Subject: Observation drone for fire and flood patrols

We fly patrols for forestry and river authorities with our own crews, and we pay for every repair ourselves. We want a small electric fixed-wing observation drone with a folding field stand, 150 sets a year. The aim is €7,500 a set, without camera and ground station.

The span is to be 2 m, to suit our clearings. No piece may be longer than 1.1 m when packed, because it travels in an estate car. Aircraft and stand together may weigh 7 kg. We need an hour and a half in the air at 65 km/h, and wings that stand 4 g in gusts. Our chargers serve 21.6 V packs, and we want 800 W of drive to climb out of valleys.

Our launch bungee pulls 300 N through a ring 30 mm across. There is no runway. The aircraft comes down on rough grass or under a parachute, at no more than 6 m/s. The parachute must also open if the autopilot fails. Showers must not ground it.

The camera is our own zoom block, 28 x 32 x 65 mm and 95 g, with four M2 threads on an 18 mm square underneath. A thermal camera 100 g heavier will follow. The view must be steadied and reach from the horizon ahead to straight down.

Landings break things. One person must be able to change a wing or the camera end in the field in ten minutes with hand tools, and buy only the piece that broke.

On the stand we run the motor up before launch, so the propeller must clear the ground by at least 80 mm.

**Design reasoning**

## What the patrols ask of the airframe

I size for a 5.8 kg aircraft, 57 N.

- **Gust:** 4 g is 228 N of lift on about 0.62 m² of plan area, or 370 Pa.
- **Launch:** 300 N / 5.8 kg = 52 m/s², about 5 g forward.
- **Parachute landing:** at 5.2 m/s the energy is ½ × 5.8 × 5.2² = 78 J.
- **Cruise:** 57 N × 18 m/s at a glide ratio of 10 is 103 W. At 60% drive efficiency that takes 171 W, and electronics add about 25 W.

## Layout: a clear view ahead and nothing over 1.1 m

| Choice | Taken | Set aside, and why |
|---|---|---|
| Tail | Flying wing with elevons and two fixed fins | A tailplane 2.5 mean chords (0.75 m) behind the wing makes a body of about 1.2 m. It would need another joint and plug. |
| Propeller | Pusher at the tail | In front it would turn before the camera. |
| Camera | Two-axis gimbal in a clear nose dome | A belly turret would meet the ground first. |
| Parachute | Out of the top, landing on the keel | Out of the belly, the aircraft would land on its fins and antenna. |
| Pack | Lithium-ion, 378 Wh, 1.52 kg | Lithium-polymer at 170 Wh/kg would weigh 2.2 kg and use up the mass limit. |
| Skins | Formed ABS | Hand-laid glass is stiffer, but 900 skins and shells a year mean much hand work. That does not fit the price. |

The wing parts at 186 mm from the centreline. A panel is then 0.97 m from corner to corner.

## Carrying lift through thin skins

ABS is flexible, so the skins (0.75 mm on the wing, 1.2 mm on the body) hold the shape and take the twist, not the bending. A tenoned plywood frame with carbon strips on its spars carries the bending.

- **Main joiner:** 83 N of lift acts 344 mm outside the root, which gives 29 N m. A 20 x 1.5 mm tube of 7075-T6 has a section modulus of 375 mm³, so it sees 76 MPa. A 10 mm rear tube holds the panel's angle.
- **Spar kink:** the outer spar sweeps back 26° at 444 mm. Outside it, 50 N at 230 mm gives 11.5 N m. A bent aluminium splice 24 mm high and 3 mm thick (288 mm³) sees 40 MPa.
- **Lock:** one M4 thumbscrew pins each panel's tongue in the body. No tool is needed.

## Launch and landing loads

The hook is 3 mm aluminium. The bungee pulls 36 mm below the tray, so 300 N gives 10.8 N m. Over screws 50 mm apart that is 216 N in one M3, which a plywood doubler spreads. The hook stands in a well 36 mm wide in the keel, so the 30 mm ring swings free.

The keel is a separate nylon piece on four M3 screws. Its rear posts bear on an ash bar that leads the landing out to the side plates.

An 8 N spring throws the top cover off, and the cover pulls out the pilot chute. A release unit with its own battery drives the latch, and opens it when the autopilot's signal stops.

## Torque at each axis

- **Propeller:** 800 W takes about 0.68 N m at 9230 rpm, estimated. The motor gives 0.7 N m continuously and 0.95 at peak. One 8 mm shorter gives 0.5 continuously, too little to hold through a climb. The propeller is 326 mm across and passes the fins by 16 mm. Its blades fold for landing.
- **Elevons:** 196 Pa × 0.024 m² × 0.055 m × 0.5 = 0.13 N m at full throw. The 20 mm arm and 22 mm horn make that 0.12 at the servo, which is rated at 0.4.
- **Camera tilt:** 100 g extra, 20 mm off the axis, asks 0.02 N m of a motor rated at 0.03. At launch it asks 0.10 against a peak of 0.08, so the camera may swing to its stop.
- **Camera roll:** the same 0.02 N m against 0.06. The motor drives a hollow shaft in two 6801 bearings.
- **Latch:** the spring pushes at 45° to the arm, so 8 N / sin 45° × 0.3 friction × 24 mm = 0.08 N m against 0.15.

## Pieces, and what their processes ask

| Pieces | Material | Process and what it asks |
|---|---|---|
| Wing skins, body shells, top cover | ABS | Thermoforming. Halves part at the widest line; openings are routed. |
| Ribs, spars, frames, trays | Plywood | Laser-cut flat, with tenons that set the frame square. One shape serves both wings. |
| Fins, keel, collar, hatch, sockets | PA12 | Nylon powder printing. No tools for shapes needed 150 to 300 times a year; hollows stay open for the powder. |
| Joiners | Aluminium 7075-T6 | Sawn tube. |
| Splices, hook, yoke | Aluminium 5052-H32 | Laser-cut and bent. |
| Gimbal housing and shaft, motor mount | Aluminium 6061-T6 | Turned. |
| Propeller adapter, hub | Aluminium 7075-T6 | Turned; milled. |
| Elevons | Cedar | Sawn and routed. The section is the same above and below, so one piece fits either wing. |
| Dome | Polycarbonate | Formed over a polished half ball. |
| Stand | Aluminium 6061-T4, cloth | Tube bent to two crossed U frames with a sewn seat. |

Motors, servos, blades, pack, radios, autopilot, canopy, gimbal controller and gyro board are bought. The power board and the roll encoder's board are made in FR4.

## Leads, hoses and water

Each wing root and the nose has one keyed plug, and each fin has a small coaxial one. The camera's leads run through the hollow roll shaft and trunnion. The motor controller sits on a belly hatch, and its leads have loops that let the hatch hang 45 mm down. Pulling the anti-spark plug on the right wing stub cuts the drive. Two hoses of 2 mm bore join the probe and the static port to the airspeed sensor.

The air wells in the top cover have whole floors and a sill. The belly has a drain.

## Building it, and mending it in a field

1. Build each wing frame, bond it into one skin and close it with the other. Add elevon and servo.
2. Bond the frames into the lower shell and close the body.
3. Fit the motor, avionics deck, hatch, parachute box, hook and keel.
4. Build the gimbal, close the dome and screw the nose on.
5. Fit the fins, joiners and wings, then pack, parachute, cover and propeller.

A wing comes off with one thumbscrew and one plug. The nose takes four M3 screws and its plug parts as it comes away. A fin takes two screws and its plug, once the wing is off. The avionics deck comes out through the battery bay.

## Check against the brief

- **Span 2 m:** met, 2 x 1000 mm.
- **Longest piece 1.1 m:** met, 0.97 m.
- **7 kg with stand:** to be weighed. I estimate 5.8 + 0.5 kg, and 6.4 kg with the thermal camera, before strap and pegs. The 6.3 kg is 0.3 kg over my own 6.0 kg budget, mostly from stiffening the ABS wings.
- **1.5 hours:** to be tested. 85% of 378 Wh at 196 W gives 1.6 hours. The spare 27 Wh covers under three minutes of climb at 800 W; how long do your patrols climb?
- **21.6 V, 800 W:** the voltage is met, the power not shown. With this propeller a 42 x 50 mm motor of 420 rpm/V would draw 780 W on a full pack, but only about 490 W at 21.6 V (780 × (21.6 / 25.2)³). The motor is therefore 42 x 58 mm, with 500 rpm/V, and can draw about 830 W at 21.6 V (490 × (500 / 420)³). That is 4% spare, which a sag of 0.3 V uses up, so the pack's voltage at 37 A has to be measured and the motor's winding chosen to suit. On a full pack that would be 1320 W and 52 A, above the pack's 50 A fuse, so the autopilot limits the throttle to hold 800 W. The longer motor adds 70 g at the tail and moves the balance 3 mm aft, which needs no ballast. How warm it gets in a long climb is to be tested.
- **4 g:** to be tested. Joiner and splice are far below yield; the whole wing needs a sandbag test.
- **300 N bungee, 30 mm ring:** the ring fits; the hook's seat is to be load-tested.
- **6 m/s under the parachute:** to be tested. A 1.5 m canopy with a drag coefficient of 2 gives 5.2 m/s. The keel needs a drop test at the full 6 m/s, from 1.8 m (104 J). The force on its posts and the ash bar has to be worked out first, and so has the canopy's opening pull on the bridle, about 690 N at cruise speed (196 Pa × 1.77 m² × 2).
- **Landing on rough grass:** missed if a blade stops pointing down. Folded, its tip hangs 57 mm below the axis, where the line of the keel's sole is only 24 mm below it, so it strikes the ground. The drive must park the blades level, which the model has no means for yet; then the landing is to be tested.
- **Opening if the autopilot fails:** provided for only if its signal stops, to be tested. If it hangs with the signal running, the latch stays shut, as the command radio works through it too. The release unit needs a radio command of its own.
- **Showers:** to be tested. The belly scoop leads rain onto the motor controller, which must be sealed or coated.
- **Camera fit and extra 100 g:** the block fits if the front 14.5 mm of its length is a round lens, as drawn. A square front would foul the ball, so the block's drawing has to be checked. The extra 100 g is held in steady flight if it lies within 20 mm of the tilt axis. A 4 g gust takes nearly all of the tilt motor's peak torque, and at launch the motor may not hold it.
- **Steadied view:** to be tested. Roll and tilt are steadied; the heading is not. If the zoomed view ahead wanders, the gimbal needs a third axis.
- **Horizon to straight down:** partly missed. Tilt runs from 20° up to 95° down, but the dome's ring shades the edge of the picture straight down. A full 20 mm beam clears it only to about 72° from the dome's axis, and straight down is 75°. In cruise the nose stands about 5° up (a lift coefficient of 0.46 at 0.08 per degree, less 1° for camber), so straight down becomes 80°, and a tilt of only 90° would end 5° short of it. A view square to the side is about three quarters covered. The dome must droop at least 8° more (80° − 72°), with a new collar and dome seat that clear the yoke; what a wide picture needs beyond that has to be worked out.
- **Ten-minute changes:** to be tested for a wing. For the camera end missed by one person on the stand: with the nose off, the balance lies behind the seat, and the tail must be held or propped. The stand must get a strap that ties the aircraft down ahead of its balance point.
- **Buying only what broke:** partly missed. Keel, fins, dome, blades and servos are separate, but the wing panels and the body are bonded, so damage past patching costs the whole panel or body. Can you accept these as the smallest spares, or would you pay in mass and price for more joints?
- **80 mm under the propeller:** met, 100 mm with a blade straight down. The run-up itself is missed: full thrust, up to 45 N, can push the 57 N aircraft off the cloth seat, and anyone holding it would stand within reach of the propeller. The strap must do this instead, laid against the front of the wing roots so that it holds the aircraft back as well as down, with pegs that hold the stand to the ground. Where its ends are made fast has to be worked out: on the free bars ahead of the seat they would pull the aircraft forward, and the strap must spare the probe and the parachute's cover. Strap and pegs are to be pull-tested above 63 N, the thrust on a full pack if the throttle limit fails (45 × (1320 / 800)^(2/3)).
- **€7,500:** not costed, which has to be done before release. Formed skins, laser-cut frames, cedar elevons and shared left and right pieces serve it.

The balance point lies about 33 mm ahead of the estimated neutral point, 11% of the mean chord. A flight test must confirm that and the elevon trim.

To be done next; the model that follows has none of these changes yet:

1. Strap and pegs: no release and no run-up until they pass their pull test.
2. Dome, with its collar and seat: it holds up the release too.
3. Your answer on spares: it holds up the release as well, because more joints would change the wings and the body.
4. Blades parked level, and a parachute command past the autopilot: no release without both.

design.py (build123d, millimetres) builds the pieces and their assembly, and ends with product, the parts list, where each made piece names the folder of its shop programs. Its other words: bodies: what moves as one, the first standing still; joins: how the copies of a body hold; joints: a tree, each at 0 in the pose drawn; after: joints that move first; holds_by: the pair that keeps a setting, or hand, or load; loose: taken away before the rest moves; lifted: off the floor for this move; stops: copies that meet at the end of a range; loops: pins that close a linkage; springs: their two ends; cables: drawn only; order: each copy with the way it comes from, and how far; show: about six seconds of the product at work; comes_out: pulls right out; slings: cloth or cord fast to two bodies; yearly: how many are made in a year; spec: the ratings, loads, sizes and flows of such a product; drives: what moves each axis; tools: tool points with their payload; balances: it walks, flies, swims or balances. Part 1 of 5:

FILE: design.py
"""Flying-wing observation drone of 2 m span, on its folding stand.

Aircraft coordinates: x toward the left wing, y aft from the tip of the dome, z up from the chord plane.
"""
import functools
import math

from build123d import *


# ---------------------------------------------------------------- outer shape
HULL = [  # y, half width, top, bottom, fullness above, fullness below
    (120, 71, 63, 51, 2.1, 2.1), (200, 77, 65, 52, 2.6, 2.2), (280, 79, 65, 54, 2.9, 2.3), (360, 79, 65, 54, 2.9, 2.3),
    (440, 75, 62, 53, 2.9, 2.3), (520, 67, 58, 49, 2.7, 2.3), (600, 53, 49, 42, 2.4, 2.2), (690, 34, 34, 34, 2, 2)]
STUB = [
    (20, 150, 679, 50, 28), (48, 160, 679, 48, 26), (65, 188, 679, 45, 24), (80, 229, 679, 40, 22), (96, 266, 679, 35, 19),
    (120, 295, 679, 30, 17), (150, 313, 679, 27, 16.5), (186, 325, 679, 26, 16.5)]
WING = [
    (186, 325, 679, 26.5, 17), (280, 327, 679, 26, 15), (360, 328, 679, 25.5, 13), (400, 336, 682, 24.5, 12.5),
    (440, 356, 693, 23.5, 12), (580, 428, 733, 19.5, 11), (700, 492, 768, 16, 10.5), (800, 555, 797, 12.5, 10),
    (865, 614, 815, 10, 9), (920, 684, 831, 6.5, 7.5), (965, 754, 844, 3.5, 5.5), (1002, 822, 854.5, 0.3, 0.3)]
FIN = [(406, 31, 1.8), (431, 47, 3.6), (503, 75, 4.8), (577, 95, 5), (654, 108, 3.8), (700, 112, 2.4), (733, 113, 1)]  # y, top, half thickness
KEEL = [(126, 9, 54), (134, 22, 66), (155, 32, 76), (200, 37, 81), (260, 38, 83), (360, 36, 74), (450, 30, 66), (480, 18, 57)]  # y, half width, depth
COVER = [(0, 184), (22, 185), (40, 189), (53, 200), (58, 224), (57, 290), (57, 370), (56, 445), (52, 500), (44, 538), (28, 557), (0, 562)]
HALF_SPAN, ROOT, NOSE_Y, TAIL_Y, STATION = 1000, 186, 120, 690, 15
BODY_WALL, WING_WALL, PRINT_WALL, PLY = 1.2, 0.75, 1.2, 3
EDGE = 0.5  # half the room between the skins at the trailing edge
SEAM, BOND = 0.09, 0.1  # half the bond line between two shells; glue gap of a rib
END_GAP = 0.2  # a skin ends this far short of its end rib's face
TAPE_T, TAPE_LAP, TAPE_END, NOSE_TAPE, STUB_TAPE = 0.4, 8, 920, (124, 218), 84  # glass tape backs the seams; the trailing edges are filled with glue
SKIRT = 3  # the tools run on below the parting plane
PITCH, NOSE_HEIGHT = 5.5, 332  # attitude on the stand

# ---------------------------------------------------------------- centre body
FRONT_FRAME_Y, REAR_FRAME_Y = 176, 597
SIDE_X, SIDE_TOP, SIDE_BOTTOM = 46, 22, -40
SIDE_TABS = [(-16, 16), (-7, 7)]  # z range of the front and the rear tab
SIDE_WINDOWS, SIDE_LEAD = [(212, -5), (264, -5), (352, -12), (418, -12), (522, -7)], (562, 10)
TRAY_Z, TRAY_END, TRAY_TABS, TAB = -36, 465, (225, 300, 385, 445), 24
MAIN, REAR = (480, 4, 20, 1.5, 700), (585, 1, 10, 1, 500)  # joiners: y, z, diameter, wall, length
SLEEVE_PLAY, SLEEVE_WALL, JOINER_STOP = 0.2, 1, 5  # the stops are foam, and give when a wing is locked home
COVER_LAP, COVER_GAP = 7, 0.3
COVER_LIFT = BODY_WALL + COVER_GAP
INLET, OUTLET = (300, 358, 27), (492, 84, 34)  # front, apex, width; middle, length, width
INLET_TUNNEL, OUTLET_TUNNEL, TUNNEL_HALF, SILL = (59, 320, 364), (55.5, 470, 441), 13, 1.5  # floor, start, mouth
STATIC_PORT, STATIC_FOOT, NIPPLE = (62, 190), 34, (2.95, 6, 7)  # the nipple's shank, its length, and the barb's
KEEL_BAR, KEEL_BAR_Y, KEEL_BAR_BEVEL = (91.6, 24, 8), 452, 30  # under the tray; its ends are bevelled to clear the belly
KEEL_POST_X, KEEL_POST_TOPS = 20, {188: TRAY_Z, KEEL_BAR_Y: TRAY_Z - KEEL_BAR[2]}
KEEL_SCREWS, KEEL_SEAT = [(side * KEEL_POST_X, y) for y in KEEL_POST_TOPS for side in (-1, 1)], TRAY_Z - KEEL_BAR[2] - 4.5
KEEL_SOLE = (260, -80)  # a point of the sole, which lies level on the stand
HOOK_FRONT, HOOK_BACK, HOOK_T, HOOK_BEND, HOOK_FLANGE = 203, 267, 3, 3, 17  # the hook takes a bungee of 300 N
HOOK_THROAT, HOOK_GAP, HOOK_PRONG, HOOK_HEEL = (234, -72), 8, (14, 5), -63  # the prong's length and height
HOOK_SCREWS = [(10, HOOK_FRONT + 7), (10, HOOK_BACK - 7)]
HOOK_WELL, LINE_SLOT = (196, 280, 36), (156, 14)  # in the keel: front, back, width, for a tow ring of up to 30 across; front, width
BATTERY, PAD = (85, 122, 72), 2  # 6S5P: five nested rows of six upright 18650 cells
BATTERY_Y = TRAY_END - BATTERY[1] / 2  # right aft it puts the balance at y 437, and without it at 448; the neutral point lies near y 470
STRAPS, STRAP_W, STRAP_T, STRAP_BAR = (372, 432), 20, 2, 8  # each strap passes round a bar in the top of each side plate
LOCK_X, LOCK_Y, LOCK_Z, LOCK_SEAT, TONGUE, LOCK_PLAY, LOCK_INSERT = 172, 400, -3, -13, (14, 8), 0.3, 6
PLUG, WING_PLUG, NOSE_PLUG = (16, 8), (450, 5), (-46, 0)
PROBE_X, PROBE_TIP, PROBE_END, PROBE_D, BUSH_Y, BUSH = 144, 249, 350, 4, 326, 16
RADIO, RADIO_Y, RADIO_SCREWS = (60, 32, 11), (533, 566), 52  # video and command radio, under the deck
AIRSPEED, AIRSPEED_AT, AIRSPEED_SCREWS, AIRSPEED_PORTS = (26, 14, 9), (36, 484), 16, 11
RECEIVER, RECEIVER_AT, RECEIVER_SCREWS, SHELF = (38, 38, 11), (-161, 361, -1), 24, 44  # in the right stub, 280 from the gimbal's magnets
DECK_T, DECK_FRONT, DECK_HALF, DECK_TAIL, DECK_WAIST = 2, 470, 47.5, 38, (512, 526)
DECK_TOP = SIDE_TOP + DECK_T
DECK_SCREW, DECK_BLOCK = (41.5, 502), (8.5, 12, 10)
BOARD, BOARD_T, BOARD_Y, BOARD_HOLES, BOARD_LIFT = (76, 71), 1.6, 545.5, (68, 63), 5
XT60, XT90, XT60_PITCH, XT60_PLUG = (8.2, 15.6, 7.5), (10, 21, 10), 7.2, 16  # thickness, width, depth of the nose
PACK_SOCKET, DRIVE_SOCKET, SOCKET_HEEL = 18.2, 9.5, 1.85  # lengths of XT60PW-M and XT60PW-F; behind their pins
PACK_PINS, DRIVE_PINS = (20, PACK_SOCKET - SOCKET_HEEL - BOARD[1] / 2), (7, 4)
RAIL_SOCKETS, RAIL_Y = (-2.5, -14, -25.5), 29.5
PILOT, PILOT_X, PILOT_Y, PILOT_HOLES = (42, 36, 12), -16, 489, 30.5  # M3 on the 30.5 mm square of flight boards
DAMPER = 8
ENABLE_AT, ENABLE_L, ENABLE_NECK, HOLDER_WALL = (-85, 510, 19), 21, 29, 1.6  # the stop: on top of the right stub, where a hand reaches it from ahead
HATCH, HATCH_Y, HATCH_LEDGE, HATCH_FRAME_T, HATCH_SCREWS, HATCH_BOSS = (70, 85), 547.5, 3, 3, (58, 74), 4  # in the belly, above the plane of the keel's sole
SCOOP, SCOOP_W = [(512, -51), (550, -35.5)], 44  # its ramp lets 470 mm2 of air onto the motor controller, and on past the motor
AIR_EXITS, AIR_EXIT, DRAIN = [(x, 669) for x in (-12, 0, 12)], (28, 8), (0, 495)
ESC, ESC_AT, ESC_TIES, TIE_W, SADDLE_T = (28, 62, 11), (566, -34), 48, 4.6, 2
PHASE_PLUG, PHASE_PITCH, PHASE_D, PHASE_NOTCH = (21, 8, 14), 6.5, 3, (18, 5)  # the leads lie in the firewall's notch while the motor goes in
REAR_WINDOW, REAR_WINDOW_Z = (70, 72, 22), 2
CLIP, CLIP_FLOOR, CLIP_TIE = (10, 6, 7), 1.5, (2.5, 1)  # width, thickness and grip on the rear frame; the tie's width and thickness
CLIP_AT = (0, REAR_FRAME_Y + PLY / 2, REAR_WINDOW_Z + REAR_WINDOW[1] / 2)

# ---------------------------------------------------------------- parachute and the cover's latch
# The canopy leaves upward when the cover is thrown off, so that the aircraft lands on its keel
BOX_HALF, BOX_FRONT, BOX_BACK, BOX_FLOOR, BOX_TOP, BOX_FLARE = 43, 234, 319, -28, 46, 2
BOX_SCREWS = [(x, y) for y in (247, 306) for x in (-28, 28)]
PILOT_CHUTE, PILOT_CHUTE_AT = (26, 36), (276, 53)  # the roll's diameter and length; y, z
BRIDLE_D, BRIDLE_X, BRIDLE_BAR, BAR_EAR = 2, 9, (327, 40, 10, 1), 12  # the bar: y, z, diameter, wall
LID_ANGLE, LID_THROW, LID_AWAY, LID_PLAY = 45, 20, 70, 0.25  # the spring throws the cover off up and aft, and the air takes it away
PEG_AT, PEG_D, PEG_TIP, PEG_MOUTH = (226, 64), 8, -20, -8  # stations along the slide
COIL_D, COIL_WIRE, COIL_TURNS, COIL_FREE, COIL_FITTED = 7.6, 0.6, 9, 38, 16  # 8 N
LID_TONGUE_AT, LID_TONGUE = (550, 55), (16, 2.5, 9)
LATCH_AT, LATCH_ARM, LATCH_SWING, LATCH_LUGS = (-31, 222, 49), 24, 90, (-8.5, 19.5)
CATCH_X, CATCH_HALF, CATCH_T = (-16, -6), 4, 3
BRACKET_HALF, BRACKET_FRONT, BRACKET_TOP = 39, 199, LATCH_AT[2] - 4.5
RELEASE, RELEASE_AT, RELEASE_SCREWS = (32, 24, 12), (23, 216), 22

# ---------------------------------------------------------------- wings and fins
SWEEP = 16  # of the trailing edge
ELEVON_IN, ELEVON_OUT, ELEVON_GAP, HINGE_Y = 444, 866, 1.5, 637
ELEVON_CHORD, ELEVON_HALF, ELEVON_THROW, HINGE_GAP = 55, 6, 20, 1
HINGE_LENGTH = (ELEVON_OUT - ELEVON_IN) / math.cos(math.radians(SWEEP))
HINGE_WEB, STRIP_T, STRIP_DEPTH, STRIP_TONGUES, STRIP_TONGUE = 4, 0.5, 9, (50, 135, 220, 305, 390), 50
MID_RIB_X, INNER_SPAR_Y, OUTER_SPAR_SWEEP = 700, 427, 26
SPAR, JOINER_RIB_X, ELEVON_RIB_X = 4, MAIN[4] / 2 - 6, ELEVON_IN - PLY
TENON, SMALL_TENON, RIB_TENON = (-2, 10), (-2, 3), (-1, 7)  # z ranges
SPLICE_LEG, SPLICE_H, SPLICE_T, SPLICE_BEND, SPLICE_Z, SPLICE_SCREWS, SPLICE_HOLE = 60, 24, 3, 3, 5.5, (15, 45), 3.4  # 40 MPa at 4 g
CAP, INNER_CAP, OUTER_CAP = (6, 2), 250, 410  # carbon strips take the bending off the skins
INNER_WEB_Y, OUTER_WEB_Y, OUTER_WEB_SWEEP = 530, 545, 20  # they halve the skins' panels
WEB_NOTCHES = {JOINER_RIB_X: 11, ELEVON_RIB_X: 10, MID_RIB_X: 6}  # the floors of the ribs' notches
WING_SLEEVE = MAIN[4] / 2 + JOINER_STOP - ROOT
ROD_X, SERVO_Y, SERVO_Z, ARM, HORN, SERVO_THROW = 581, 531, 5, 20, 22, 22
HORN_Y = HINGE_Y + (ROD_X - ELEVON_IN) * math.tan(math.radians(SWEEP))
LINK_HALF, LINK_SHANK, ARM_T, HORN_T, HORN_TAB = 3.5, 16, 2.5, 3, (8, 18)
SERVO_FACE = ROD_X - LINK_HALF - ARM_T - 4
SERVO_LUGS = [(SERVO_FACE - 11, SERVO_Y - 10), (SERVO_FACE - 11, SERVO_Y + 26)]
SERVO_BAY, SERVO_BAY_AT, SERVO_BAY_SCREWS = (59, 55), (558, 539), (48, 44)
ARM_SLOT = (12, 27)
FIN_X, FIN_FOOT, FIN_WALL, FIN_TAB, FIN_TAB_T = 180.5, -9, 1, (505, 570), 5
FIN_BLEND = (2.5, 5)  # width and height of the blend at its root
FIN_SCREWS, FIN_SCREW_Z = (515, 560), 5
FIN_WEBS, FIN_WEB_GAP = (475, 520, 585, 635), (40, 54)  # every cell is open at the fin's foot, for the powder
FIN_PLUG_Y, FIN_PLUG_Z, FIN_PLUG, FIN_SOCKET = 603, 6, (3, 12), (5, 7)  # MMCX
DIPOLE, DIPOLE_Y, DIPOLE_FOOT = (9, 43, 0.8), 650, 58  # it stands upright
ANTENNA_Y, ANTENNA_FOOT, ANTENNA_TOP, ANTENNA_D = 675, 70, 170, 3.5
PANEL = [(560, 79), (662, 73), (679, 92), (675, 120), (560, 120)]

# ---------------------------------------------------------------- camera module
DOME_Y, DOME_R, DOME_WALL, DOME_FLANGE, DROOP = 48, 44, 1.5, 47.2, 15
DOME_FOOT, RING_R, RING_BACK, RING_LIP, RING_ROUND, RING_THREAD = -1, 51, 8.7, 2, 2.5, 96  # along the dome's axis from its centre
COLLAR_FRONT = RING_BACK + 0.5  # the ring clamps the dome before it meets the collar
SEAT_BORE, SEAT_SPIGOT, SEAT_END, O_RING = 43, 46, 15, (89, 1.5)
SEAT_WALL, SEAT_FLANGE = 1.2, 3  # of the spigot; behind the seal
COLLAR_WALL, COLLAR_BACK, COLLAR_PILOT = 1.5, 117, 31
COLLAR_SCREW, COLLAR_SEAT = (59, -13), 114
LUG_AT, LUG_ANGLE, LUG_DEPTH, LUG = (41, 111, 51.5), 35, 5.5, (12, 7)
BALL_R, BALL_FLAT, BALL_SCREW_Z, LENS_D = 40, 31, 19, 20
# Stations of the roll axis are measured aft from the centre of the ball
YOKE_IN, YOKE_T, YOKE_BEND, YOKE_BRIDGE, YOKE_HALF, YOKE_EYE = 32, 3, 3, 46, 11, 15
YOKE_SCREWS, YOKE_SLOT = (17, 12), (24, 16, 4)
SHAFT_D, SHAFT_BORE, SHAFT_FLANGE, SHAFT_END, SPACER_D = 12, 7, 53, 86, 14.4
LINER_BORE, LINER_L = 5, 41  # it stands out of the shaft at both ends
BEARING_D, BEARING_W, BEARINGS = 21, 5, (54.5, 63.5)  # 6801
SEAT_TIGHT = 0.01  # the bearing seats are this much under size
MOTOR_D, MOTOR_AT, MOTOR_L, NUT_L = 35, 70, 10, 3
HOUSING_NOSE, HOUSING_D, HOUSING_FACE, HOUSING_END = 28, 44, 61, 88
PLATE, PLATE_T, PLATE_SCREW_R, DAMPER_PITCH = 58, 2, 18, 48
STACK_HOLES, STACK_GAP, SENSOR_R, ENCODER_D, ENCODER_BORE, ENCODER_LEADS = 28, 8, 6.6, 46, 7.5, 14
ROLL_RANGE, TILT_RANGE, OVERRUN, ROLL_PIN_R, TILT_PIN_R = 150, (-20, 95), 5, 24, 13
ROLL_STOP = ROLL_RANGE + OVERRUN + 2 * math.degrees(math.asin(1 / ROLL_PIN_R))
CRADLE_IN, CRADLE_LEFT, CRADLE_RIGHT, CRADLE_HALF, CRADLE_HIGH = 16, 22, -19, 12, 22
ROTOR_SCREW_R, STATOR_SCREW_R, TRUNNION_SCREW_R, CAMERA_SCREWS = 5, 9.5, 8, 18
TRUNNION_ANGLES, TRUNNION_D, TILT_BEARING = (60, 180, 300), 10, (8, 16, 5)  # 688
JOURNAL_R = (TILT_BEARING[0] - 0.03) / 2  # the trunnion slides into its bearing by hand, and is set with retaining compound

# ---------------------------------------------------------------- propeller; stations aft from the tail face
MOUNT_R, MOUNT_FLANGE, MOUNT_SPIGOT, MOUNT_DEPTH, MOUNT_FLOOR, MOUNT_SCREW_R = 33, 8, 22.5, 6, 3, 28
MOTOR_CROSS, MOTOR_SHAFT, SHAFT_TIP, VENT_R, VENT_D, MOUNT_COUNTERBORE = 25, 5, 21, 13, 8, 3.5  # four M3 on a 25 mm cross
ADAPTER_AT, ADAPTER_PLATE, ADAPTER_BOSS, ADAPTER_STUD, ADAPTER_BORE, SET_SCREW_AT = 11, 3, 15, 35, 11, 8.5
SPINNER = [(5, 44), (15, 38), (24, 27), (29.5, 14), (31.6, 4), (32, 0)]  # inside: radius, height over its rim
SPINNER_WALL, SPINNER_CORNER, LIP_H, LIP_T, LIP_LEAD, LIP_HUB = 1, 3, 2.5, 1.25, 0.4, 10  # the adapter's lip holds the spinner's rim in
HUB_T, HUB_W, HUB_END, BLADE_PIN_R, BLADE_ROOT, FORK_FLOOR, FORK_PLAY = 8, 14, 39.5, 35, 8, 5, 0.5  # blade root 8 wide on a 3 mm pin
BLADE_WASHER = (6, 3.2, 0.15, FORK_PLAY)  # outside, bore, thickness, fitted height; 0.9 high when free, it takes up the fork's play and the root's scatter
HUB_AT = ADAPTER_AT + ADAPTER_BOSS
BLADE = [(6, 8, 7), (14, 15, 5.5), (28, 24, 4), (48, 27, 3), (74, 24, 2.2), (100, 18, 1.6), (118, 11, 1.2), (128, 4, 0.8)]  # from the pin, chord, thickness
BLADE_PITCH, BLADE_FOLD, BLADE_EAR = 203, 80, 6

# ---------------------------------------------------------------- stand
TUBE_D, TUBE_WALL, TUBE_BEND, LEG_ANGLE, LEG_UP, LEG_DOWN = 20, 1.2, 60, 45, 153, 198
STAND_Y, INNER_HALF, PIVOT_HOLE, PIVOT_WASHER, STAND_FOLD, STAND_AWAY = 341, 179, 5.2, 1, 80, 600
OUTER_HALF = INNER_HALF + TUBE_D + PIVOT_WASHER
FOOT_D, FOOT_L, FOOT_SOLE, FOOT_EDGE = 22.5, 22, 3, 2
PIVOT_Z = (LEG_DOWN + FOOT_SOLE - FOOT_EDGE) * math.cos(math.radians(LEG_ANGLE)) + (FOOT_D / 2 - FOOT_EDGE) * math.sin(math.radians(LEG_ANGLE)) + FOOT_EDGE
SEAT_Y, CLOTH, SEAT_FLAT, SEAT_BEND = (260, 459), 1, 22, 20
SEAT_TUCK, SEAT_LAP, SEAT_STITCHES = 2, 15, (4, 11)  # each sleeve's end turns back under the seat, and is sewn to it in two rows
SEAT_Z = NOSE_HEIGHT - KEEL_SOLE[0] * math.sin(math.radians(PITCH)) + KEEL_SOLE[1] * math.cos(math.radians(PITCH))

BASE = (Align.CENTER, Align.CENTER, Align.MIN)
HANG = (Align.CENTER, Align.CENTER, Align.MAX)


# ================================================================ surfaces
def between(rows, at):
    """The row at a station, on curves through the given rows that never overshoot them."""
    rates = [[(v - u) / (b[0] - a[0]) for u, v in zip(a, b)] for a, b in zip(rows, rows[1:])]
    slopes = [rates[0], *([2 * p * q / (p + q) if p * q > 0 else 0 for p, q in zip(a, b)] for a, b in zip(rates, rates[1:])), rates[-1]]
    if not rows[0][0] <= at <= rows[-1][0]:
        k = -(at > rows[0][0])
        return [v + s * (at - rows[k][0]) for v, s in zip(rows[k], slopes[k])]
    k = max(i for i, row in enumerate(rows[:-1]) if row[0] <= at)
    h = rows[k + 1][0] - rows[k][0]
    t = (at - rows[k][0]) / h
    return [(1 + 2 * t) * (1 - t) ** 2 * a + t * (1 - t) ** 2 * h * p + t * t * (3 - 2 * t) * b + t * t * (t - 1) * h * q
            for a, b, p, q in zip(rows[k], rows[k + 1], slopes[k], slopes[k + 1])]


def steps(start, end, count):
    return [start + (end - start) * k / count for k in range(count + 1)]


def polar(radius, angle):
    return radius * math.cos(math.radians(angle)), radius * math.sin(math.radians(angle))


def corners(across, along):
    return [(i * across / 2, j * along / 2) for j in (-1, 1) for i in (-1, 1)]


def block(x, y, z):
    """A box between two values on each axis."""
    return Solid.make_box(x[1] - x[0], y[1] - y[0], z[1] - z[0], Plane((x[0], y[0], z[0])))


def wing_point(rows, side, x, t):
    """A point of the wing section at t squared of the chord: NACA four-digit thickness, with the tail reflexed."""
    _, nose, tail, up, low = between(rows, x)
    s = t * t
    thickness = 2.969 * t - 1.26 * s - 3.516 * s ** 2 + 2.843 * s ** 3 - 1.036 * s ** 4
    high = up * (1.04 - 0.53 * s * s) if side > 0 else low * (0.97 + 0.2 * s)
    return Vector(x, nose + s * (tail - nose), side * (thickness * high + EDGE * s ** 3))


def wing_height(rows, side, x, y):
    _, nose, tail, *_ = between(rows, x)
    return abs(wing_point(rows, side, x, math.sqrt(max(y - nose, 0) / (tail - nose))).Z)


def hull_point(side, y, angle):
    _, half, top, bottom, full_above, full_below = between(HULL, y)
    high, n = (top, full_above) if side > 0 else (bottom, full_below)
    c, s = math.cos(angle), math.sin(angle)
    reach = (abs(c) ** n + abs(s) ** n) ** (-1 / n)
    return Vector(half * reach * c, y, side * high * reach * s)


def hull_height(side, x, y):
    _, half, top, bottom, *fullness = between(HULL, y)
    high, n = (top, fullness[0]) if side > 0 else (bottom, fullness[1])
    return high * max(1 - abs(x / half) ** n, 0) ** (1 / n)


def lifted(point, station, t, lift, across, outward):
    """The point moved off its surface by lift, staying in its section's plane."""
    normal = (point(station + 0.1, t) - point(station - 0.1, t)).cross(point(station, t + 0.001) - point(station, t - 0.001)).normalized()
    flat = normal - across * normal.dot(across)
    return point(station, t) + flat * (outward * lift / flat.length ** 2)


def spline(points):
    return Edge.make_spline(points, parameters=list(range(len(points))))


def lines(*points):
    return [Edge.make_line(a, b) for a, b in zip(points, points[1:]) if (a - b).length > 1e-6]


def closed(curves, side, skirt, ends):
    """A section from its upper and lower curve, or from one of them and the parting plane. A tool's half runs on past the plane, with draft."""
    first, last = curves[0][0], curves[0][-1]
    if not side:
        return Wire([*map(spline, curves), *lines(last, curves[1][-1])])
    way = (last - first).normalized()
    if skirt:
        ends = [Vector(p.X, p.Y, -side * SKIRT) + Vector(way.X, way.Y) * lean for p, lean in ((last, 0.3), (first, -0.3))]
    return Wire([spline(curves[0]), *lines(last, *ends, first)])


def wing_curve(rows, x, lift, side, start):
    """One side of a wing section, from the leading edge at the height start."""
    points = [lifted(functools.partial(wing_point, rows, side), x, t, lift, Vector(1, 0, 0), side) for t in steps(0, 1, 16)]
    return [Vector(x, points[0].Y, start), *points[1:]]


def trailing_edge(rows, x, wall, side):
    tail = between(rows, x)[2]
    return [Vector(x, tail + 0.7 * wall, side * (EDGE + 0.7 * wall)), Vector(x, tail + wall, side * SEAM)]


def wing_section(rows, x, lift, side):
    curves = [wing_curve(rows, x, lift, s, side * SEAM * (lift > 0)) for s in ([side] if side else [1, -1])]
    return closed(curves, side, lift <= 0, trailing_edge(rows, x, lift, side))


def skin_section(x, side):
    outer, inner = (wing_curve(WING, x, lift, side, side * SEAM) for lift in (WING_WALL, 0))
    rim = [*trailing_edge(WING, x, WING_WALL, side), Vector(x, inner[-1].Y, side * SEAM)]
    return Wire([spline(outer), *lines(outer[-1], *rim, inner[-1]), spline(inner[::-1]), *lines(inner[0], outer[0])])


def hull_section(y, lift, side):
    curves = []
    for s in [side] if side else [1, -1]:
        point = functools.partial(hull_point, s)
        curves.append([lifted(point, y, angle, lift, Vector(0, 1, 0), s) for angle in steps(0, math.pi, 20)])
        for k, way in ((0, 1), (-1, -1)):
            curves[-1][k] = Vector(way * abs(curves[0][k].X), y, side * SEAM * (lift > 0))
    return closed(curves, side, lift <= 0, [])


def stations(rows, start, end, count):
    """Stations at even steps along the leading edge."""
    fine = steps(start, end, 400)
    run = [0]
    for a, b in zip(fine, fine[1:]):
        run.append(run[-1] + math.hypot(b - a, between(rows, b)[1] - between(rows, a)[1]))
    return [between(list(zip(run, fine)), s)[1] for s in steps(0, run[-1], count)]


def wing_body(rows, start, end, lift, side=0, count=6):
    """The wing or its stub between two stations, lift outside the tool's face. side 1 or -1 gives one half."""
    return Solid.make_loft([wing_section(rows, x, lift, side) for x in steps(start, end, count)])


@functools.cache
def hull_body(lift, side=0):
    """The hull, lift outside the tool's face. It runs on for one station past each end."""
    return Solid.make_loft([hull_section(y, lift, side) for y in range(NOSE_Y - STATION, TAIL_Y + 2 * STATION, STATION)])


@functools.cache
def body_half(side, outside):
    """Half the centre body with both wing stubs: its outside, or the room in it, which runs past the open ends."""
    stub = wing_body(STUB, STUB[0][0], ROOT + 8, BODY_WALL * outside, side, 22)
    half = hull_body(BODY_WALL * outside, side).fuse(stub, stub.mirror(Plane.YZ)).solid()
    return (half & block((END_GAP - ROOT, ROOT - END_GAP), (NOSE_Y + END_GAP, TAIL_Y - END_GAP), (-100, 100))).solid() if outside else half


def wing_tool(side):
    """The room in half the left wing panel, running past both ends."""
    return Solid.make_loft([wing_section(WING, x, 0, side) for x in stations(WING, ROOT - 8, WING[-1][0], 52)])


def fin_body(inset=0.0, start=FIN[0][0], end=FIN[-1][0]):
    sections = []
    for y in steps(start, end, 20):
        _, top, half = between(FIN, y)
        high = top - 4 * inset - FIN_FOOT
        arch = [(1, 0), (0.99, 0.25), (0.96, 0.5), (0.88, 0.7), (0.74, 0.86), (0.56, 0.95), (0.32, 0.99), (0, 1)]
        points = [Vector(FIN_X + w * (half - inset), y, FIN_FOOT + h * high) for w, h in arch + [(-w, h) for w, h in arch[-2::-1]]]
        sections.append(Wire([spline(points), *lines(points[-1], points[0])]))
    return Solid.make_loft(sections)


def fin_blend():
    """The hollow blend from both flanks of the fin into the stub's skin."""
    sections = []
    for f in steps(0, 1, 14):
        y = FIN[0][0] + 4 + (STUB[-1][2] - FIN[0][0] - 10) * f
        half, skin = between(FIN, y)[2], wing_height(STUB, 1, FIN_X, y) + COVER_LIFT
        width, height = [size * (0.3 + 0.7 * math.sin(math.pi * f) ** 0.5) for size in FIN_BLEND]
        flank = [(half + width, skin - 1.5), (half + width, skin + 0.7), (half + 0.2 * width, skin + 0.7 + 0.3 * height), (0.6 * half, skin + 0.7 + height)]
        left, right = [[Vector(FIN_X + side * x, y, z) for x, z in flank] for side in (1, -1)]
        sections.append(Wire([*lines(left[1], left[0], right[0], right[1]), spline(right[1:]), *lines(right[-1], left[-1]), spline(left[:0:-1])]))
    return Solid.make_loft(sections)


def tape_section(point, station, reach, across):
    """A tape inside a seam, reaching onto both halves."""
    edges, rims = [], []
    for lift in (BOND, BOND + TAPE_T):
        upper, lower = [[lifted(functools.partial(point, side), station, t, -lift, across, side) for t in steps(0, reach, 6)] for side in (1, -1)]
        edges += [spline(upper), spline([upper[0], *lower[1:]])]
        rims.append((upper[-1], lower[-1]))
    return Wire([*edges, *(Edge.make_line(*rim) for rim in zip(*rims))])


def leading_edge_tape(rows, start, end, count):
    reach = lambda x: math.sqrt(TAPE_LAP / (between(rows, x)[2] - between(rows, x)[1]))
    return Solid.make_loft([tape_section(functools.partial(wing_point, rows), x, reach(x), Vector(1, 0, 0)) for x in stations(rows, start, end, count)])


def keel_body(inset):
    sections = []
    for k in steps(0, 1, 22):
        y = KEEL[0][0] + inset + (KEEL[-1][0] - KEEL[0][0] - 2 * inset) * (1 - math.cos(k * math.pi)) / 2
        _, half, depth = between(KEEL, y)
        lean = math.hypot(1, between(KEEL, y + 0.5)[1] - between(KEEL, y - 0.5)[1])
        points = []
        for angle in steps(0, math.pi, 12):
            c, s = math.cos(angle), math.sin(angle)
            reach = (abs(c) ** 2.8 + abs(s) ** 2.8) ** (-1 / 2.8)
            points.append(Vector((half - inset * lean) * reach * c, y, TRAY_Z - (depth + TRAY_Z - inset * lean) * reach * s))
        sections.append(Wire([spline(points), *lines(points[-1], points[0])]))
    return Solid.make_loft(sections)


def collar_body(inset):
    """From the round front, which faces down, to the body's section, with a slight crown."""
    rim = [lifted(functools.partial(hull_point, side), NOSE_Y, angle, BODY_WALL - inset, Vector(0, 1, 0), side) - Vector(0, 0.2, 0)
           for side, angles in ((1, steps(0, math.pi, 16)[:-1]), (-1, steps(math.pi, 0, 16)[:-1])) for angle in angles]
    front = [(DOME * Pos(*polar(RING_R + 1 - inset, -360 * k / 32), COLLAR_FRONT)).position for k in range(32)]
    sections = []
    for f in steps(0, 1, 8):
        crown = 2 * math.sin(math.pi * f ** 0.7)
        points = [a + (b - a) * f + Vector(b.X, 0, b.Z).normalized() * crown for a, b in zip(front, rim)]
        sections.append(Wire([Edge.make_spline(points, periodic=True, parameters=list(range(33)))]))
    return Solid.make_loft(sections)


def rib_outline(rows, x, start, end):
    """The outline (y, z) of a rib whose inner face stands at x."""
    nose = max(between(rows, x + dx)[1] for dx in (0, PLY))
    ys = [nose + t * t for t in steps(math.sqrt(max(start - nose, 3)), math.sqrt(end - nose), 18)]
    curves = [[Vector(y, side * (min(wing_height(rows, side, x + dx, y - dy) for dx in (0, PLY) for dy in (0, 0.3)) - BOND)) for y in ys] for side in (1, -1)]
    return Face(Wire([*(Edge.make_spline(c) for c in curves), *(Edge.make_line(curves[0][k], curves[1][k]) for k in (0, -1))]))


def web_outline(place, start, end, thickness):
    """The outline of a spar web between the wing skins; place lays its x along the spar and its y up."""
    curves = []
    for side in (1, -1):
        spots = [(s, [(place * Pos(s, 0, dz)).position for dz in (0, thickness)]) for s in steps(start, end, 14)]
        curves.append([Vector(s, side * (min(wing_height(WING, side, p.X, p.Y) for p in pair) - BOND)) for s, pair in spots])
    return Face(Wire([*(Edge.make_spline(c) for c in curves), *(Edge.make_line(curves[0][k], curves[1][k]) for k in (0, -1))]))


def along(place, x, depth=0):
    """How far along a web it crosses x, depth ahead of its aft face."""
    start, step = [(place * Pos(s, 0, depth)).position.X for s in (0, 1)]
    return (x - start) / (step - start)


def patch(across, up, play=0.0):
    """A rectangle between two values on each axis."""
    with BuildSketch(mode=Mode.PRIVATE) as rectangle:
        with Locations((sum(across) / 2, sum(up) / 2)):
            Rectangle(across[1] - across[0] + play, up[1] - up[0] + play)
    return rectangle.sketch


def mortise(place, thickness, x, heights):
    """The slot for a web in the rib at x, which it crosses square or askew."""
    return patch([(place * Pos(along(place, x + dx, depth), 0, depth)).position.Y for dx, depth in ((0, thickness), (PLY, 0))], heights, 0.15)


def frame_outline(y):
    """The outline (x, z) of a frame whose front face stands at y."""
    points = []
    for side, angles in ((1, steps(0, math.pi, 20)[:-1]), (-1, steps(math.pi, 0, 20)[:-1])):
        for angle in angles:
            p = min((hull_point(side, y + dy, angle) for dy in (0, PLY)), key=lambda q: math.hypot(q.X, q.Z))
            points.append(Vector(p.X, p.Z) - Vector(p.X, p.Z).normalized() * BOND)
    return Face(Wire([Edge.make_spline(points, periodic=True)]))


def cover_outline(inset):
    """The top cover seen from above, or the opening under it."""
    ring = [Vector(x, y) for x, y in COVER + [(-x, y) for x, y in COVER[-2:0:-1]]]
    edge = Edge.make_spline(ring, periodic=True)
    points = [edge @ t + (edge % t).cross(Vector(0, 0, -1)) * inset for t in steps(0, 1, 96)[:-1]]
    return Face(Wire([Edge.make_spline(points, periodic=True)]))


# ================================================================ places
def mirrored(place, flip):
    """The place on the right side of a piece that is symmetric along its own axis flip."""
    x, z = [(place * Pos(way)).position - place.position for way in ((1, 0, 0), (0, 0, 1))]
    other = lambda v: Vector(-v.X, v.Y, v.Z)
    return Location(Plane(other(place.position), other(x) * (-1 if flip == "x" else 1), other(z) * (-1 if flip == "z" else 1)))


def both(place, flip):
    return [place, mirrored(place, flip)]


def both_plates(place, thickness):
    return [place, mirrored(place, "z") * Pos(0, 0, -thickness)]


def facing(origin, z_dir, x_dir=None):
    return Location(Plane(origin, x_dir or ((0, 1, 0) if z_dir[0] else (1, 0, 0)), z_dir))


LEFT, RIGHT, AFT, AHEAD, UP, DOWN = (1, 0, 0), (-1, 0, 0), (0, 1, 0), (0, -1, 0), (0, 0, 1), (0, 0, -1)
AIR = Pos(0, 0, NOSE_HEIGHT) * Rot(-PITCH, 0, 0)
BALL = Pos(0, DOME_Y, 0)
ROLL = BALL * Rot(-90, 0, 0)
DOME = BALL * Rot(DROOP - 90, 0, 0)
TAIL = Pos(0, TAIL_Y, 0) * Rot(-90, 0, 0)
SOLE = Pos(0, *KEEL_SOLE) * Rot(PITCH, 0, 0)
LUG_PLACE = Pos(LUG_AT) * Rot(0, LUG_ANGLE, 0)
HINGE = Pos(ELEVON_IN, HINGE_Y, 0) * Rot(0, 0, SWEEP)
HINGE_WEB_PLACE = HINGE * Pos(0, -HINGE_GAP, 0) * Rot(90, 0, 0)
INNER_SPAR_PLACE = Pos(0, INNER_SPAR_Y + SPAR, 0) * Rot(90, 0, 0)
KINK = Pos(ELEVON_IN, INNER_SPAR_Y + SPAR, 0)
OUTER_SPAR_PLACE = KINK * Rot(0, 0, OUTER_SPAR_SWEEP) * Rot(90, 0, 0)
INNER_WEB_PLACE = Pos(0, INNER_WEB_Y, 0) * Rot(90, 0, 0)
OUTER_WEB_PLACE = Pos(ELEVON_IN, OUTER_WEB_Y, 0) * Rot(0, 0, OUTER_WEB_SWEEP) * Rot(90, 0, 0)
SPLICE_HOLES = [Rot(0, 0, turn) * facing((way * s, 0, 0), AFT) for way, turn in ((-1, 0), (1, OUTER_SPAR_SWEEP)) for s in SPLICE_SCREWS]
SERVO = facing((SERVO_FACE, SERVO_Y, SERVO_Z), LEFT)
ARM_PIN, HORN_PIN = Vector(ROD_X, SERVO_Y, SERVO_Z + ARM), Vector(ROD_X, HORN_Y, HORN)
ROD_WAY = (HORN_PIN - ARM_PIN).normalized()
ROD_LENGTH = round((HORN_PIN - ARM_PIN).length - 2 * LINK_SHANK + 14)
LATCH = facing(LATCH_AT, UP, AHEAD)
PEG, LID_TONGUE_PLACE = [Pos(0, *at) * Rot(LID_ANGLE - 90, 0, 0) for at in (PEG_AT, LID_TONGUE_AT)]
BLADE_PINS = [TAIL * Rot(0, 0, turn) * Pos(0, -BLADE_PIN_R, HUB_AT + HUB_T / 2) for turn in (0, 180)]
STAND = [Pos(0, STAND_Y, PIVOT_Z) * Rot(0, turn, 0) for turn in (LEG_ANGLE, -LEG_ANGLE)]
BOARD_PLACE = Pos(0, BOARD_Y, DECK_TOP + BOARD_LIFT)


def rib_place(x):
    return facing((x, 0, 0), LEFT)


def frame_place(y):
    return facing((0, y + PLY, 0), AHEAD)


def sleeve_d(joiner):
    return joiner[2] + SLEEVE_PLAY + 2 * SLEEVE_WALL


def cover_seat(x, y):
    """The height of a screw's seat under the servo cover."""
    return -round(wing_height(WING, -1, x, y) + WING_WALL + 0.3, 1)


SERVO_COVER_SCREWS = [(SERVO_BAY_AT[0] + x, SERVO_BAY_AT[1] + y) for x, y in corners(*SERVO_BAY_SCREWS)]
HATCH_SEATS = [(x, HATCH_Y + y, -round(hull_height(-1, x, HATCH_Y + y) + BODY_WALL, 1)) for x, y in corners(*HATCH_SCREWS)]


# ================================================================ formed shells
def probe_notch():
    """Follows the stub's swept leading edge, in both shells."""
    nose = [between(STUB, PROBE_X + dx)[1] for dx in (-1, 1)]
    half, slope = PROBE_D / 2 + 0.3, (nose[1] - nose[0]) / 2
    with BuildSketch(mode=Mode.PRIVATE) as notch:
        Polygon(*[(PROBE_X + dx, sum(nose) / 2 + slope * dx + dy) for dx, dy in ((-half, -6), (half, -6), (half, 3.2), (-half, 3.2))], align=None)
        fillet(notch.vertices(), 1.1)
    return notch.sketch


def upper_shell_cuts():
    with BuildSketch(mode=Mode.PRIVATE) as slots:
        with Locations(*[(side * FIN_X, sum(FIN_TAB) / 2) for side in (1, -1)]):
            RectangleRounded(FIN_TAB_T + 0.6, FIN_TAB[1] - FIN_TAB[0] + 3, 1.1)
    with BuildSketch(mode=Mode.PRIVATE) as port:
        with Locations(STATIC_PORT):
            Circle(1.2)
    with BuildSketch(mode=Mode.PRIVATE) as plugs:
        with Locations((FIN_X, FIN_PLUG_Y), (-FIN_X, FIN_PLUG_Y)):
            Circle(FIN_SOCKET[0] / 2)
        with Locations(ENABLE_AT[:2]):
            RectangleRounded(XT90[0] + 2 * HOLDER_WALL + 0.8, XT90[1] + 2 * HOLDER_WALL + 0.8, 2)
    return {"static port": port.sketch, "probe notch": probe_notch(), "fin slot": slots.sketch, "hole for a plug": plugs.sketch, "opening under the cover": cover_outline(COVER_LAP)}


def hatch_outline(inset):
    with BuildSketch(mode=Mode.PRIVATE) as outline:
        with Locations((0, HATCH_Y)):
            RectangleRounded(HATCH[0] - 2 * inset, HATCH[1] - 2 * inset, 5 - inset)
    return outline.sketch


def lower_shell_cuts():
    with BuildSketch(mode=Mode.PRIVATE) as holes:
        with Locations(*KEEL_SCREWS, (LOCK_X, LOCK_Y), (-LOCK_X, LOCK_Y)):
            Circle(5.5)
        with Locations(RECEIVER_AT[:2]):  # the driver's way to the receiver
            with GridLocations(RECEIVER_SCREWS, 0, 2, 1):
                Circle(3)
        with Locations(DRAIN):
            Circle(1.75)
    with BuildSketch(mode=Mode.PRIVATE) as hook:
        with Locations(((HOOK_FLANGE - HOOK_T / 2) / 2, (HOOK_FRONT + HOOK_BACK) / 2)):
            RectangleRounded(HOOK_FLANGE + HOOK_T / 2 + 4, HOOK_BACK - HOOK_FRONT + 4, 3)
    with BuildSketch(mode=Mode.PRIVATE) as exits:  # 630 mm2, at the far end of the motor
        with Locations(*AIR_EXITS):
            SlotOverall(*AIR_EXIT, rotation=90)
    return {"probe notch": probe_notch(), "hole for a post, screw or drain": holes.sketch, "opening for the hook": hook.sketch, "air exit": exits.sketch, "service hatch": hatch_outline(0)}


def skin_cuts(side):
    front = lambda x: HINGE_Y + (x - ELEVON_IN) * math.tan(math.radians(SWEEP)) - HINGE_GAP / math.cos(math.radians(SWEEP))
    with BuildSketch(mode=Mode.PRIVATE) as elevon:
        Polygon((ELEVON_IN, front(ELEVON_IN)), (ELEVON_OUT, front(ELEVON_OUT)), (ELEVON_OUT, front(ELEVON_OUT) + 70), (ELEVON_IN, front(ELEVON_IN) + 70), align=None)
        fillet(elevon.vertices(), 1.1)
    with BuildSketch(mode=Mode.PRIVATE) as servo:
        if side > 0:
            with Locations((ROD_X - 1, SERVO_Y)):
                RectangleRounded(*ARM_SLOT, 1.5)
        else:
            with Locations(SERVO_BAY_AT):
                RectangleRounded(*SERVO_BAY, 5)
    return {"slot for the servo arm" if side > 0 else "servo hatch": servo.sketch, "elevon cut-out": elevon.sketch}


def trimmed(formed, cuts):
    with BuildPart() as shell:
        add(formed)
        extrude([face for cut in cuts.values() for face in cut.faces()], amount=100, dir=UP, both=True, mode=Mode.SUBTRACT)
    return shell.part


def wing_skin(side):
    return trimmed(Solid.make_loft([skin_section(x, side) for x in stations(WING, ROOT + END_GAP, HALF_SPAN, 52)]), skin_cuts(side))


def right_hand(left):
    with BuildPart() as right:
        add(left)
        mirror(about=Plane.YZ, mode=Mode.REPLACE)
    return right.part


def make_upper_shell():
    return trimmed(body_half(1, True) - body_half(1, False), upper_shell_cuts())


def make_lower_shell():
    return trimmed(body_half(-1, True) - body_half(-1, False), lower_shell_cuts())


@functools.cache
def make_left_upper_skin():
    return wing_skin(1)


@functools.cache
def make_left_lower_skin():
    return wing_skin(-1)


def make_right_upper_skin():
    return right_hand(make_left_upper_skin())


def make_right_lower_skin():
    return right_hand(make_left_lower_skin())


@functools.cache
def make_left_wing_tape():
    return leading_edge_tape(WING, ROOT + PLY + 0.5, TAPE_END, 40)


def stub_tape():
    return leading_edge_tape(STUB, STUB_TAPE, ROOT - PLY - 0.5, 14)


def make_left_stub_tape():
    with BuildPart() as tape:
        add(stub_tape())
        with Locations(facing((PROBE_X, PROBE_TIP, 0), AFT)):
            Cylinder(PROBE_D / 2 + 0.3, PROBE_END - PROBE_TIP, align=BASE, mode=Mode.SUBTRACT)
    return tape.part


def make_left_nose_tape():
    return Solid.make_loft([tape_section(hull_point, y, 0.2, Vector(0, 1, 0)) for y in steps(*NOSE_TAPE, 6)])


def make_right_wing_tape():
    return right_hand(make_left_wing_tape())


def make_right_stub_tape():
    return right_hand(stub_tape())


def make_right_nose_tape():
    return right_hand(make_left_nose_tape())


# ================================================================ covers, keel and fins
def cover_cuts():
    with BuildSketch(mode=Mode.PRIVATE) as inlet:
        Polygon((-INLET[2] / 2, INLET[0]), (INLET[2] / 2, INLET[0]), (1.2, INLET[1]), (-1.2, INLET[1]), align=None)
        fillet(inlet.vertices(), 1.1)
    with BuildSketch(mode=Mode.PRIVATE) as outlet:
        with Locations((0, OUTLET[0])):
            Ellipse(OUTLET[2] / 2, OUTLET[1] / 2)
    return {"air inlet": inlet.sketch, "air outlet": outlet.sketch}


def make_top_cover():
    with BuildPart() as cover:
        extrude(cover_outline(0), amount=90, dir=UP)
        add(hull_body(COVER_LIFT + BODY_WALL), mode=Mode.INTERSECT)
        add(hull_body(COVER_LIFT), mode=Mode.SUBTRACT)
    return trimmed(cover.part, cover_cuts())


def duct(opening, floor, start, mouth):
    """A well under an opening of the cover. Its floor is whole; the air passes through a tunnel under the cover, over a sill at its mouth."""
    with BuildSketch(mode=Mode.PRIVATE) as room:
        add(opening)
        add(patch((-TUNNEL_HALF, TUNNEL_HALF), sorted((start, mouth))))
    with BuildPart() as well:
        with BuildSketch(Plane.XY.offset(floor - PRINT_WALL)):  # the flange
            add(room.sketch)
            offset(amount=4)
        extrude(amount=25)
        add(hull_body(0), mode=Mode.SUBTRACT)
        with BuildSketch(Plane.XY.offset(floor - PRINT_WALL)):
            add(room.sketch)
            offset(amount=PRINT_WALL)
        extrude(amount=25)
        extrude(Pos(0, 0, floor) * room.sketch, amount=40, dir=UP, mode=Mode.SUBTRACT)
        with Locations((0, mouth, floor + SILL)):
            Box(2 * TUNNEL_HALF, 10, 30, align=BASE, mode=Mode.SUBTRACT)
        add(hull_body(COVER_LIFT - BOND), mode=Mode.INTERSECT)
    return well.part


def make_inlet_duct():
    """It blows over the sealed pack, 150 ahead of the power board."""
    return duct(cover_cuts()["air inlet"], *INLET_TUNNEL)


def make_outlet_duct():
    """With the nose up, its aft lip lies lower than its sill, so that rain runs off over the cover."""
    return duct(cover_cuts()["air outlet"], *OUTLET_TUNNEL)


def make_cover_catch():
    """The spring presses on its slanted peg, and the latch arm lies on its foot."""
    _, y, z = LATCH_AT
    foot, back = z + 3, y + CATCH_HALF + 4
    with BuildPart() as catch:
        add(block((CATCH_X[0] - 2, 8), (y - CATCH_HALF, y + 22), (PEG_AT[1], 80)))
        with Locations(PEG):
            add(turned([(0, PEG_TIP), (PEG_D / 2 - 0.4, PEG_TIP), (PEG_D / 2, PEG_TIP + 0.8), (PEG_D / 2, PEG_MOUTH + LID_PLAY),
                        (PEG_D / 2 + 1.5, PEG_MOUTH + LID_PLAY), (PEG_D / 2 + 1.5, 10), (0, 10)]))
        with BuildSketch(Plane.YZ.offset(CATCH_X[0])):  # the arm's lead-in draws the cover down
            Polygon((y - CATCH_HALF, foot - CATCH_T), (back, foot - CATCH_T), (back + 8, PEG_AT[1] + 1), (y + CATCH_HALF, PEG_AT[1] + 1), (y + CATCH_HALF, foot),
                    (y - 1, foot), (y - CATCH_HALF, foot - 1), align=None)
            with Locations((back + 1.5, PEG_AT[1] - 3)):  # the pilot chute's lanyard is tied here
                Circle(1.25, mode=Mode.SUBTRACT)
        extrude(amount=CATCH_X[1] - CATCH_X[0])
        add(hull_body(COVER_LIFT - BOND), mode=Mode.INTERSECT)
    return catch.part


def lid_blade(play):
    width, thickness, reach = LID_TONGUE
    return LID_TONGUE_PLACE * block((-width / 2 - play, width / 2 + play), (-thickness / 2 - play, thickness / 2 + play), (-reach - 10 * play, 10))

def make_cover_tongue():
    y, z = LID_TONGUE_AT
    with BuildPart() as tongue:
        add(lid_blade(0))
        chamfer(tongue.faces().sort_by(Axis.Z)[0].edges(), 0.6)
        add(block((-LID_TONGUE[0] / 2 - 1, LID_TONGUE[0] / 2 + 1), (y - 10, y + 1.5), (z, 70)))
        add(hull_body(COVER_LIFT - BOND), mode=Mode.INTERSECT)
    return tongue.part


def make_tongue_socket():
    y, z = LID_TONGUE_AT
    with BuildPart() as socket:
        add(block((-12, 12), (y - 10, y + 17), (z - 6, 70)))
        add(block((-12, 12), (y - 10, y + 4), (z - 0.6, 70)), mode=Mode.SUBTRACT)
        add(lid_blade(LID_PLAY), mode=Mode.SUBTRACT)
        add(hull_body(-BOND), mode=Mode.INTERSECT)
    return socket.part


def scoop(wall):
    """The room under the ramp in the service hatch."""
    (front, low), (lip, high) = SCOOP
    with BuildPart(mode=Mode.PRIVATE) as room:
        with BuildSketch(Plane.YZ):
            Polygon((front - wall, -60), (lip, -60), (lip, high + 1.1 * wall), (front - wall, low + 0.7 * wall), align=None)
        extrude(amount=SCOOP_W / 2 + wall, both=True)
    return room.part


def make_service_hatch():
    """It carries the motor controller, and lets a hand reach the motor's and the radios' plugs."""
    y, z = ESC_AT
    with BuildPart() as hatch:
        extrude(hatch_outline(0.4), amount=70, dir=DOWN)
        add(hull_body(0), mode=Mode.SUBTRACT)
        add(scoop(PRINT_WALL))
        with Locations((-ESC_TIES / 2, y, z), (ESC_TIES / 2, y, z)):  # saddles, each with a tunnel for its tie
            Box(TIE_W + 4.4, ESC[0], 20, align=HANG)
            with Locations((0, 0, -SADDLE_T)):
                Box(TIE_W + 0.8, ESC[0], 1.6, align=HANG, mode=Mode.SUBTRACT)
        add(hull_body(BODY_WALL), mode=Mode.INTERSECT)
        add(scoop(0), mode=Mode.SUBTRACT)
        with Locations(*HATCH_SEATS):
            Cylinder(3.7, HATCH_BOSS, align=BASE)
            Cylinder(3.1, 5, align=HANG, mode=Mode.SUBTRACT)
            Cylinder(1.6, HATCH_BOSS, align=BASE, mode=Mode.SUBTRACT)
    return hatch.part


def make_hatch_frame():
    with BuildPart() as frame:
        extrude(hatch_outline(-5.5), amount=70, dir=DOWN)
        extrude(hatch_outline(HATCH_LEDGE), amount=70, dir=DOWN, mode=Mode.SUBTRACT)
        add(hull_body(-BOND - HATCH_FRAME_T), mode=Mode.SUBTRACT)
        for x, y, z in HATCH_SEATS:
            with Locations((x + math.copysign(3.2, x), y, z + HATCH_BOSS)):
                Box(13, 6.6, 7, align=BASE)
            with Locations((x + math.copysign(7.2, x), y, z + HATCH_BOSS)):
                Box(5, 6.6, 7, align=HANG)
            with Locations((x, y, z + HATCH_BOSS)):
                Cylinder(4.1, 10, align=HANG, mode=Mode.SUBTRACT)
                Cylinder(1.1, 7, align=BASE, mode=Mode.SUBTRACT)
        add(hull_body(-BOND), mode=Mode.INTERSECT)
    return frame.part


def make_enable_holder():
    """Its flange is glued under the skin, and its neck stands through it, above the water that runs there."""
    x, y, z = ENABLE_AT
    with BuildPart() as holder:
        add(block((-x - 11, -x + 11), (y - 17, y + 17), (z - 1, 40)))
        add(wing_body(STUB, -x - 12, -x + 12, -BOND), mode=Mode.INTERSECT)
        with BuildSketch(Plane((-x, y, z - 12))):
            RectangleRounded(XT90[0] + 0.2 + 2 * HOLDER_WALL, XT90[1] + 0.2 + 2 * HOLDER_WALL, 1.7)
        extrude(amount=ENABLE_NECK - z + 12)
        with Locations((-x, y, z)):
            Box(XT90[0] + 0.2, XT90[1] + 0.2, 30, mode=Mode.SUBTRACT)
            Box(XT90[0] + 0.6, XT90[1] + 0.6, 15, align=BASE, mode=Mode.SUBTRACT)
    return right_hand(holder.part)


def tow_way(wall):
    """The well round the hook, in which the ring swings free, and the tow line's slot ahead of it."""
    front, back, width = HOOK_WELL
    with BuildPart(mode=Mode.PRIVATE) as way:
        with BuildSketch(Plane.XY.offset(TRAY_Z - 4)):
            with Locations((0, (front + back) / 2)):
                RectangleRounded(width + 2 * wall, back - front + 2 * wall, 10 + wall)
            with Locations((0, (LINE_SLOT[0] + back) / 2)):
                SlotOverall(back - LINE_SLOT[0] + 2 * wall, LINE_SLOT[1] + 2 * wall, rotation=90)
        extrude(amount=-50)
    return way.part


def make_keel():
    with BuildPart() as room:
        add(keel_body(PRINT_WALL))
        split(bisect_by=Plane(SOLE).offset(1.6))
        add(tow_way(PRINT_WALL), mode=Mode.SUBTRACT)
    with BuildPart() as keel:
        add(keel_body(0))
        add(room.part, mode=Mode.SUBTRACT)
        add(hull_body(COVER_LIFT), mode=Mode.SUBTRACT)
        with BuildPart() as posts:  # they carry the landing into the keel bar and the front of the battery tray
            with Locations(*[(x, y, KEEL_POST_TOPS[y]) for x, y in KEEL_SCREWS]):
                Cylinder(4.7, 50, align=HANG)
            add(keel_body(0.6).fuse(block((-26, 26), (FRONT_FRAME_Y, TRAY_END), (-45, -30))), mode=Mode.INTERSECT)
        split(bisect_by=Plane(SOLE))
        with Locations(*[(x, y, KEEL_SEAT) for x, y in KEEL_SCREWS]):
            Cylinder(3.3, 50, align=HANG, mode=Mode.SUBTRACT)
            Cylinder(1.7, TRAY_Z - KEEL_SEAT, align=BASE, mode=Mode.SUBTRACT)
        add(tow_way(0), mode=Mode.SUBTRACT)
    return keel.part


@functools.cache
def bare_fin():
    seat = wing_body(STUB, FIN_X - 10, FIN_X + 10, COVER_LIFT)
    with BuildPart() as room:
        add(fin_body(FIN_WALL, 436, ANTENNA_Y + 4))
        add(block((0, 200), (0, 800), (64, 200)), mode=Mode.SUBTRACT)
        add(block((0, 200), FIN_TAB, (-20, 30)), mode=Mode.SUBTRACT)
        add(block((0, 200), (0, 800), (-20, -2)), mode=Mode.SUBTRACT)
        add([block((0, 200), (y, y + PRINT_WALL), z) for y in FIN_WEBS[:-1] for z in ((-20, FIN_WEB_GAP[0]), (FIN_WEB_GAP[1], 70))], mode=Mode.SUBTRACT)
        add(block((0, 200), (FIN_WEBS[-1], FIN_WEBS[-1] + PRINT_WALL), (FIN_WEB_GAP[0], 70)), mode=Mode.SUBTRACT)  # the antenna's lead is laid in under this web
    with BuildPart() as fin:
        add(fin_body())
        add(fin_blend())
        add(room.part, mode=Mode.SUBTRACT)
        add(seat, mode=Mode.SUBTRACT)
        add(block((0, 200), (0, STUB[-1][2] + 2), (-20, 2.3)), mode=Mode.SUBTRACT)
        add(block((FIN_X - FIN_TAB_T / 2, FIN_X + FIN_TAB_T / 2), FIN_TAB, (0, 27)))
        with Locations(*[rib_place(FIN_X) * Pos(y, FIN_SCREW_Z) for y in FIN_SCREWS]):
            Cylinder(2, FIN_TAB_T, mode=Mode.SUBTRACT)
    return fin.part


def make_left_fin():
    with BuildPart() as fin:
        add(bare_fin())
        with Locations((FIN_X, ANTENNA_Y, ANTENNA_FOOT)):
            Cylinder(ANTENNA_D / 2 + 0.05, 60, align=BASE, mode=Mode.SUBTRACT)
            Cylinder(FIN_PLUG[0] / 2 + 0.1, 12, align=HANG, mode=Mode.SUBTRACT)  # the lead's plug drops straight through
    return fin.part


def panel_region(play):
    """The antenna cover's place on the fin's inner face, drawn for the left side."""
    with BuildPart(mode=Mode.PRIVATE) as region:
        with BuildSketch(Plane.YZ.offset(FIN_X - 0.6 + play / 5)):
            with BuildLine():
                Polyline(*PANEL[3:], *PANEL[:2])
                ThreePointArc(*PANEL[1:4])
            make_face()
            if play:
                offset(amount=play)
        extrude(amount=-8)
    return region.part


def make_right_fin():
    with BuildPart() as fin:
        add(bare_fin())
        add(panel_region(0.5), mode=Mode.SUBTRACT)
        with Locations((FIN_X - 0.5, DIPOLE_Y, DIPOLE_FOOT)):  # the video antenna slides up into this pocket
            Box(2, DIPOLE[0] + 1, DIPOLE[1] + 0.5, align=BASE, mode=Mode.SUBTRACT)
    return right_hand(fin.part)


def make_antenna_cover():
    with BuildPart() as cover:
        add(panel_region(0))
        add(fin_body(), mode=Mode.INTERSECT)
    return right_hand(cover.part)
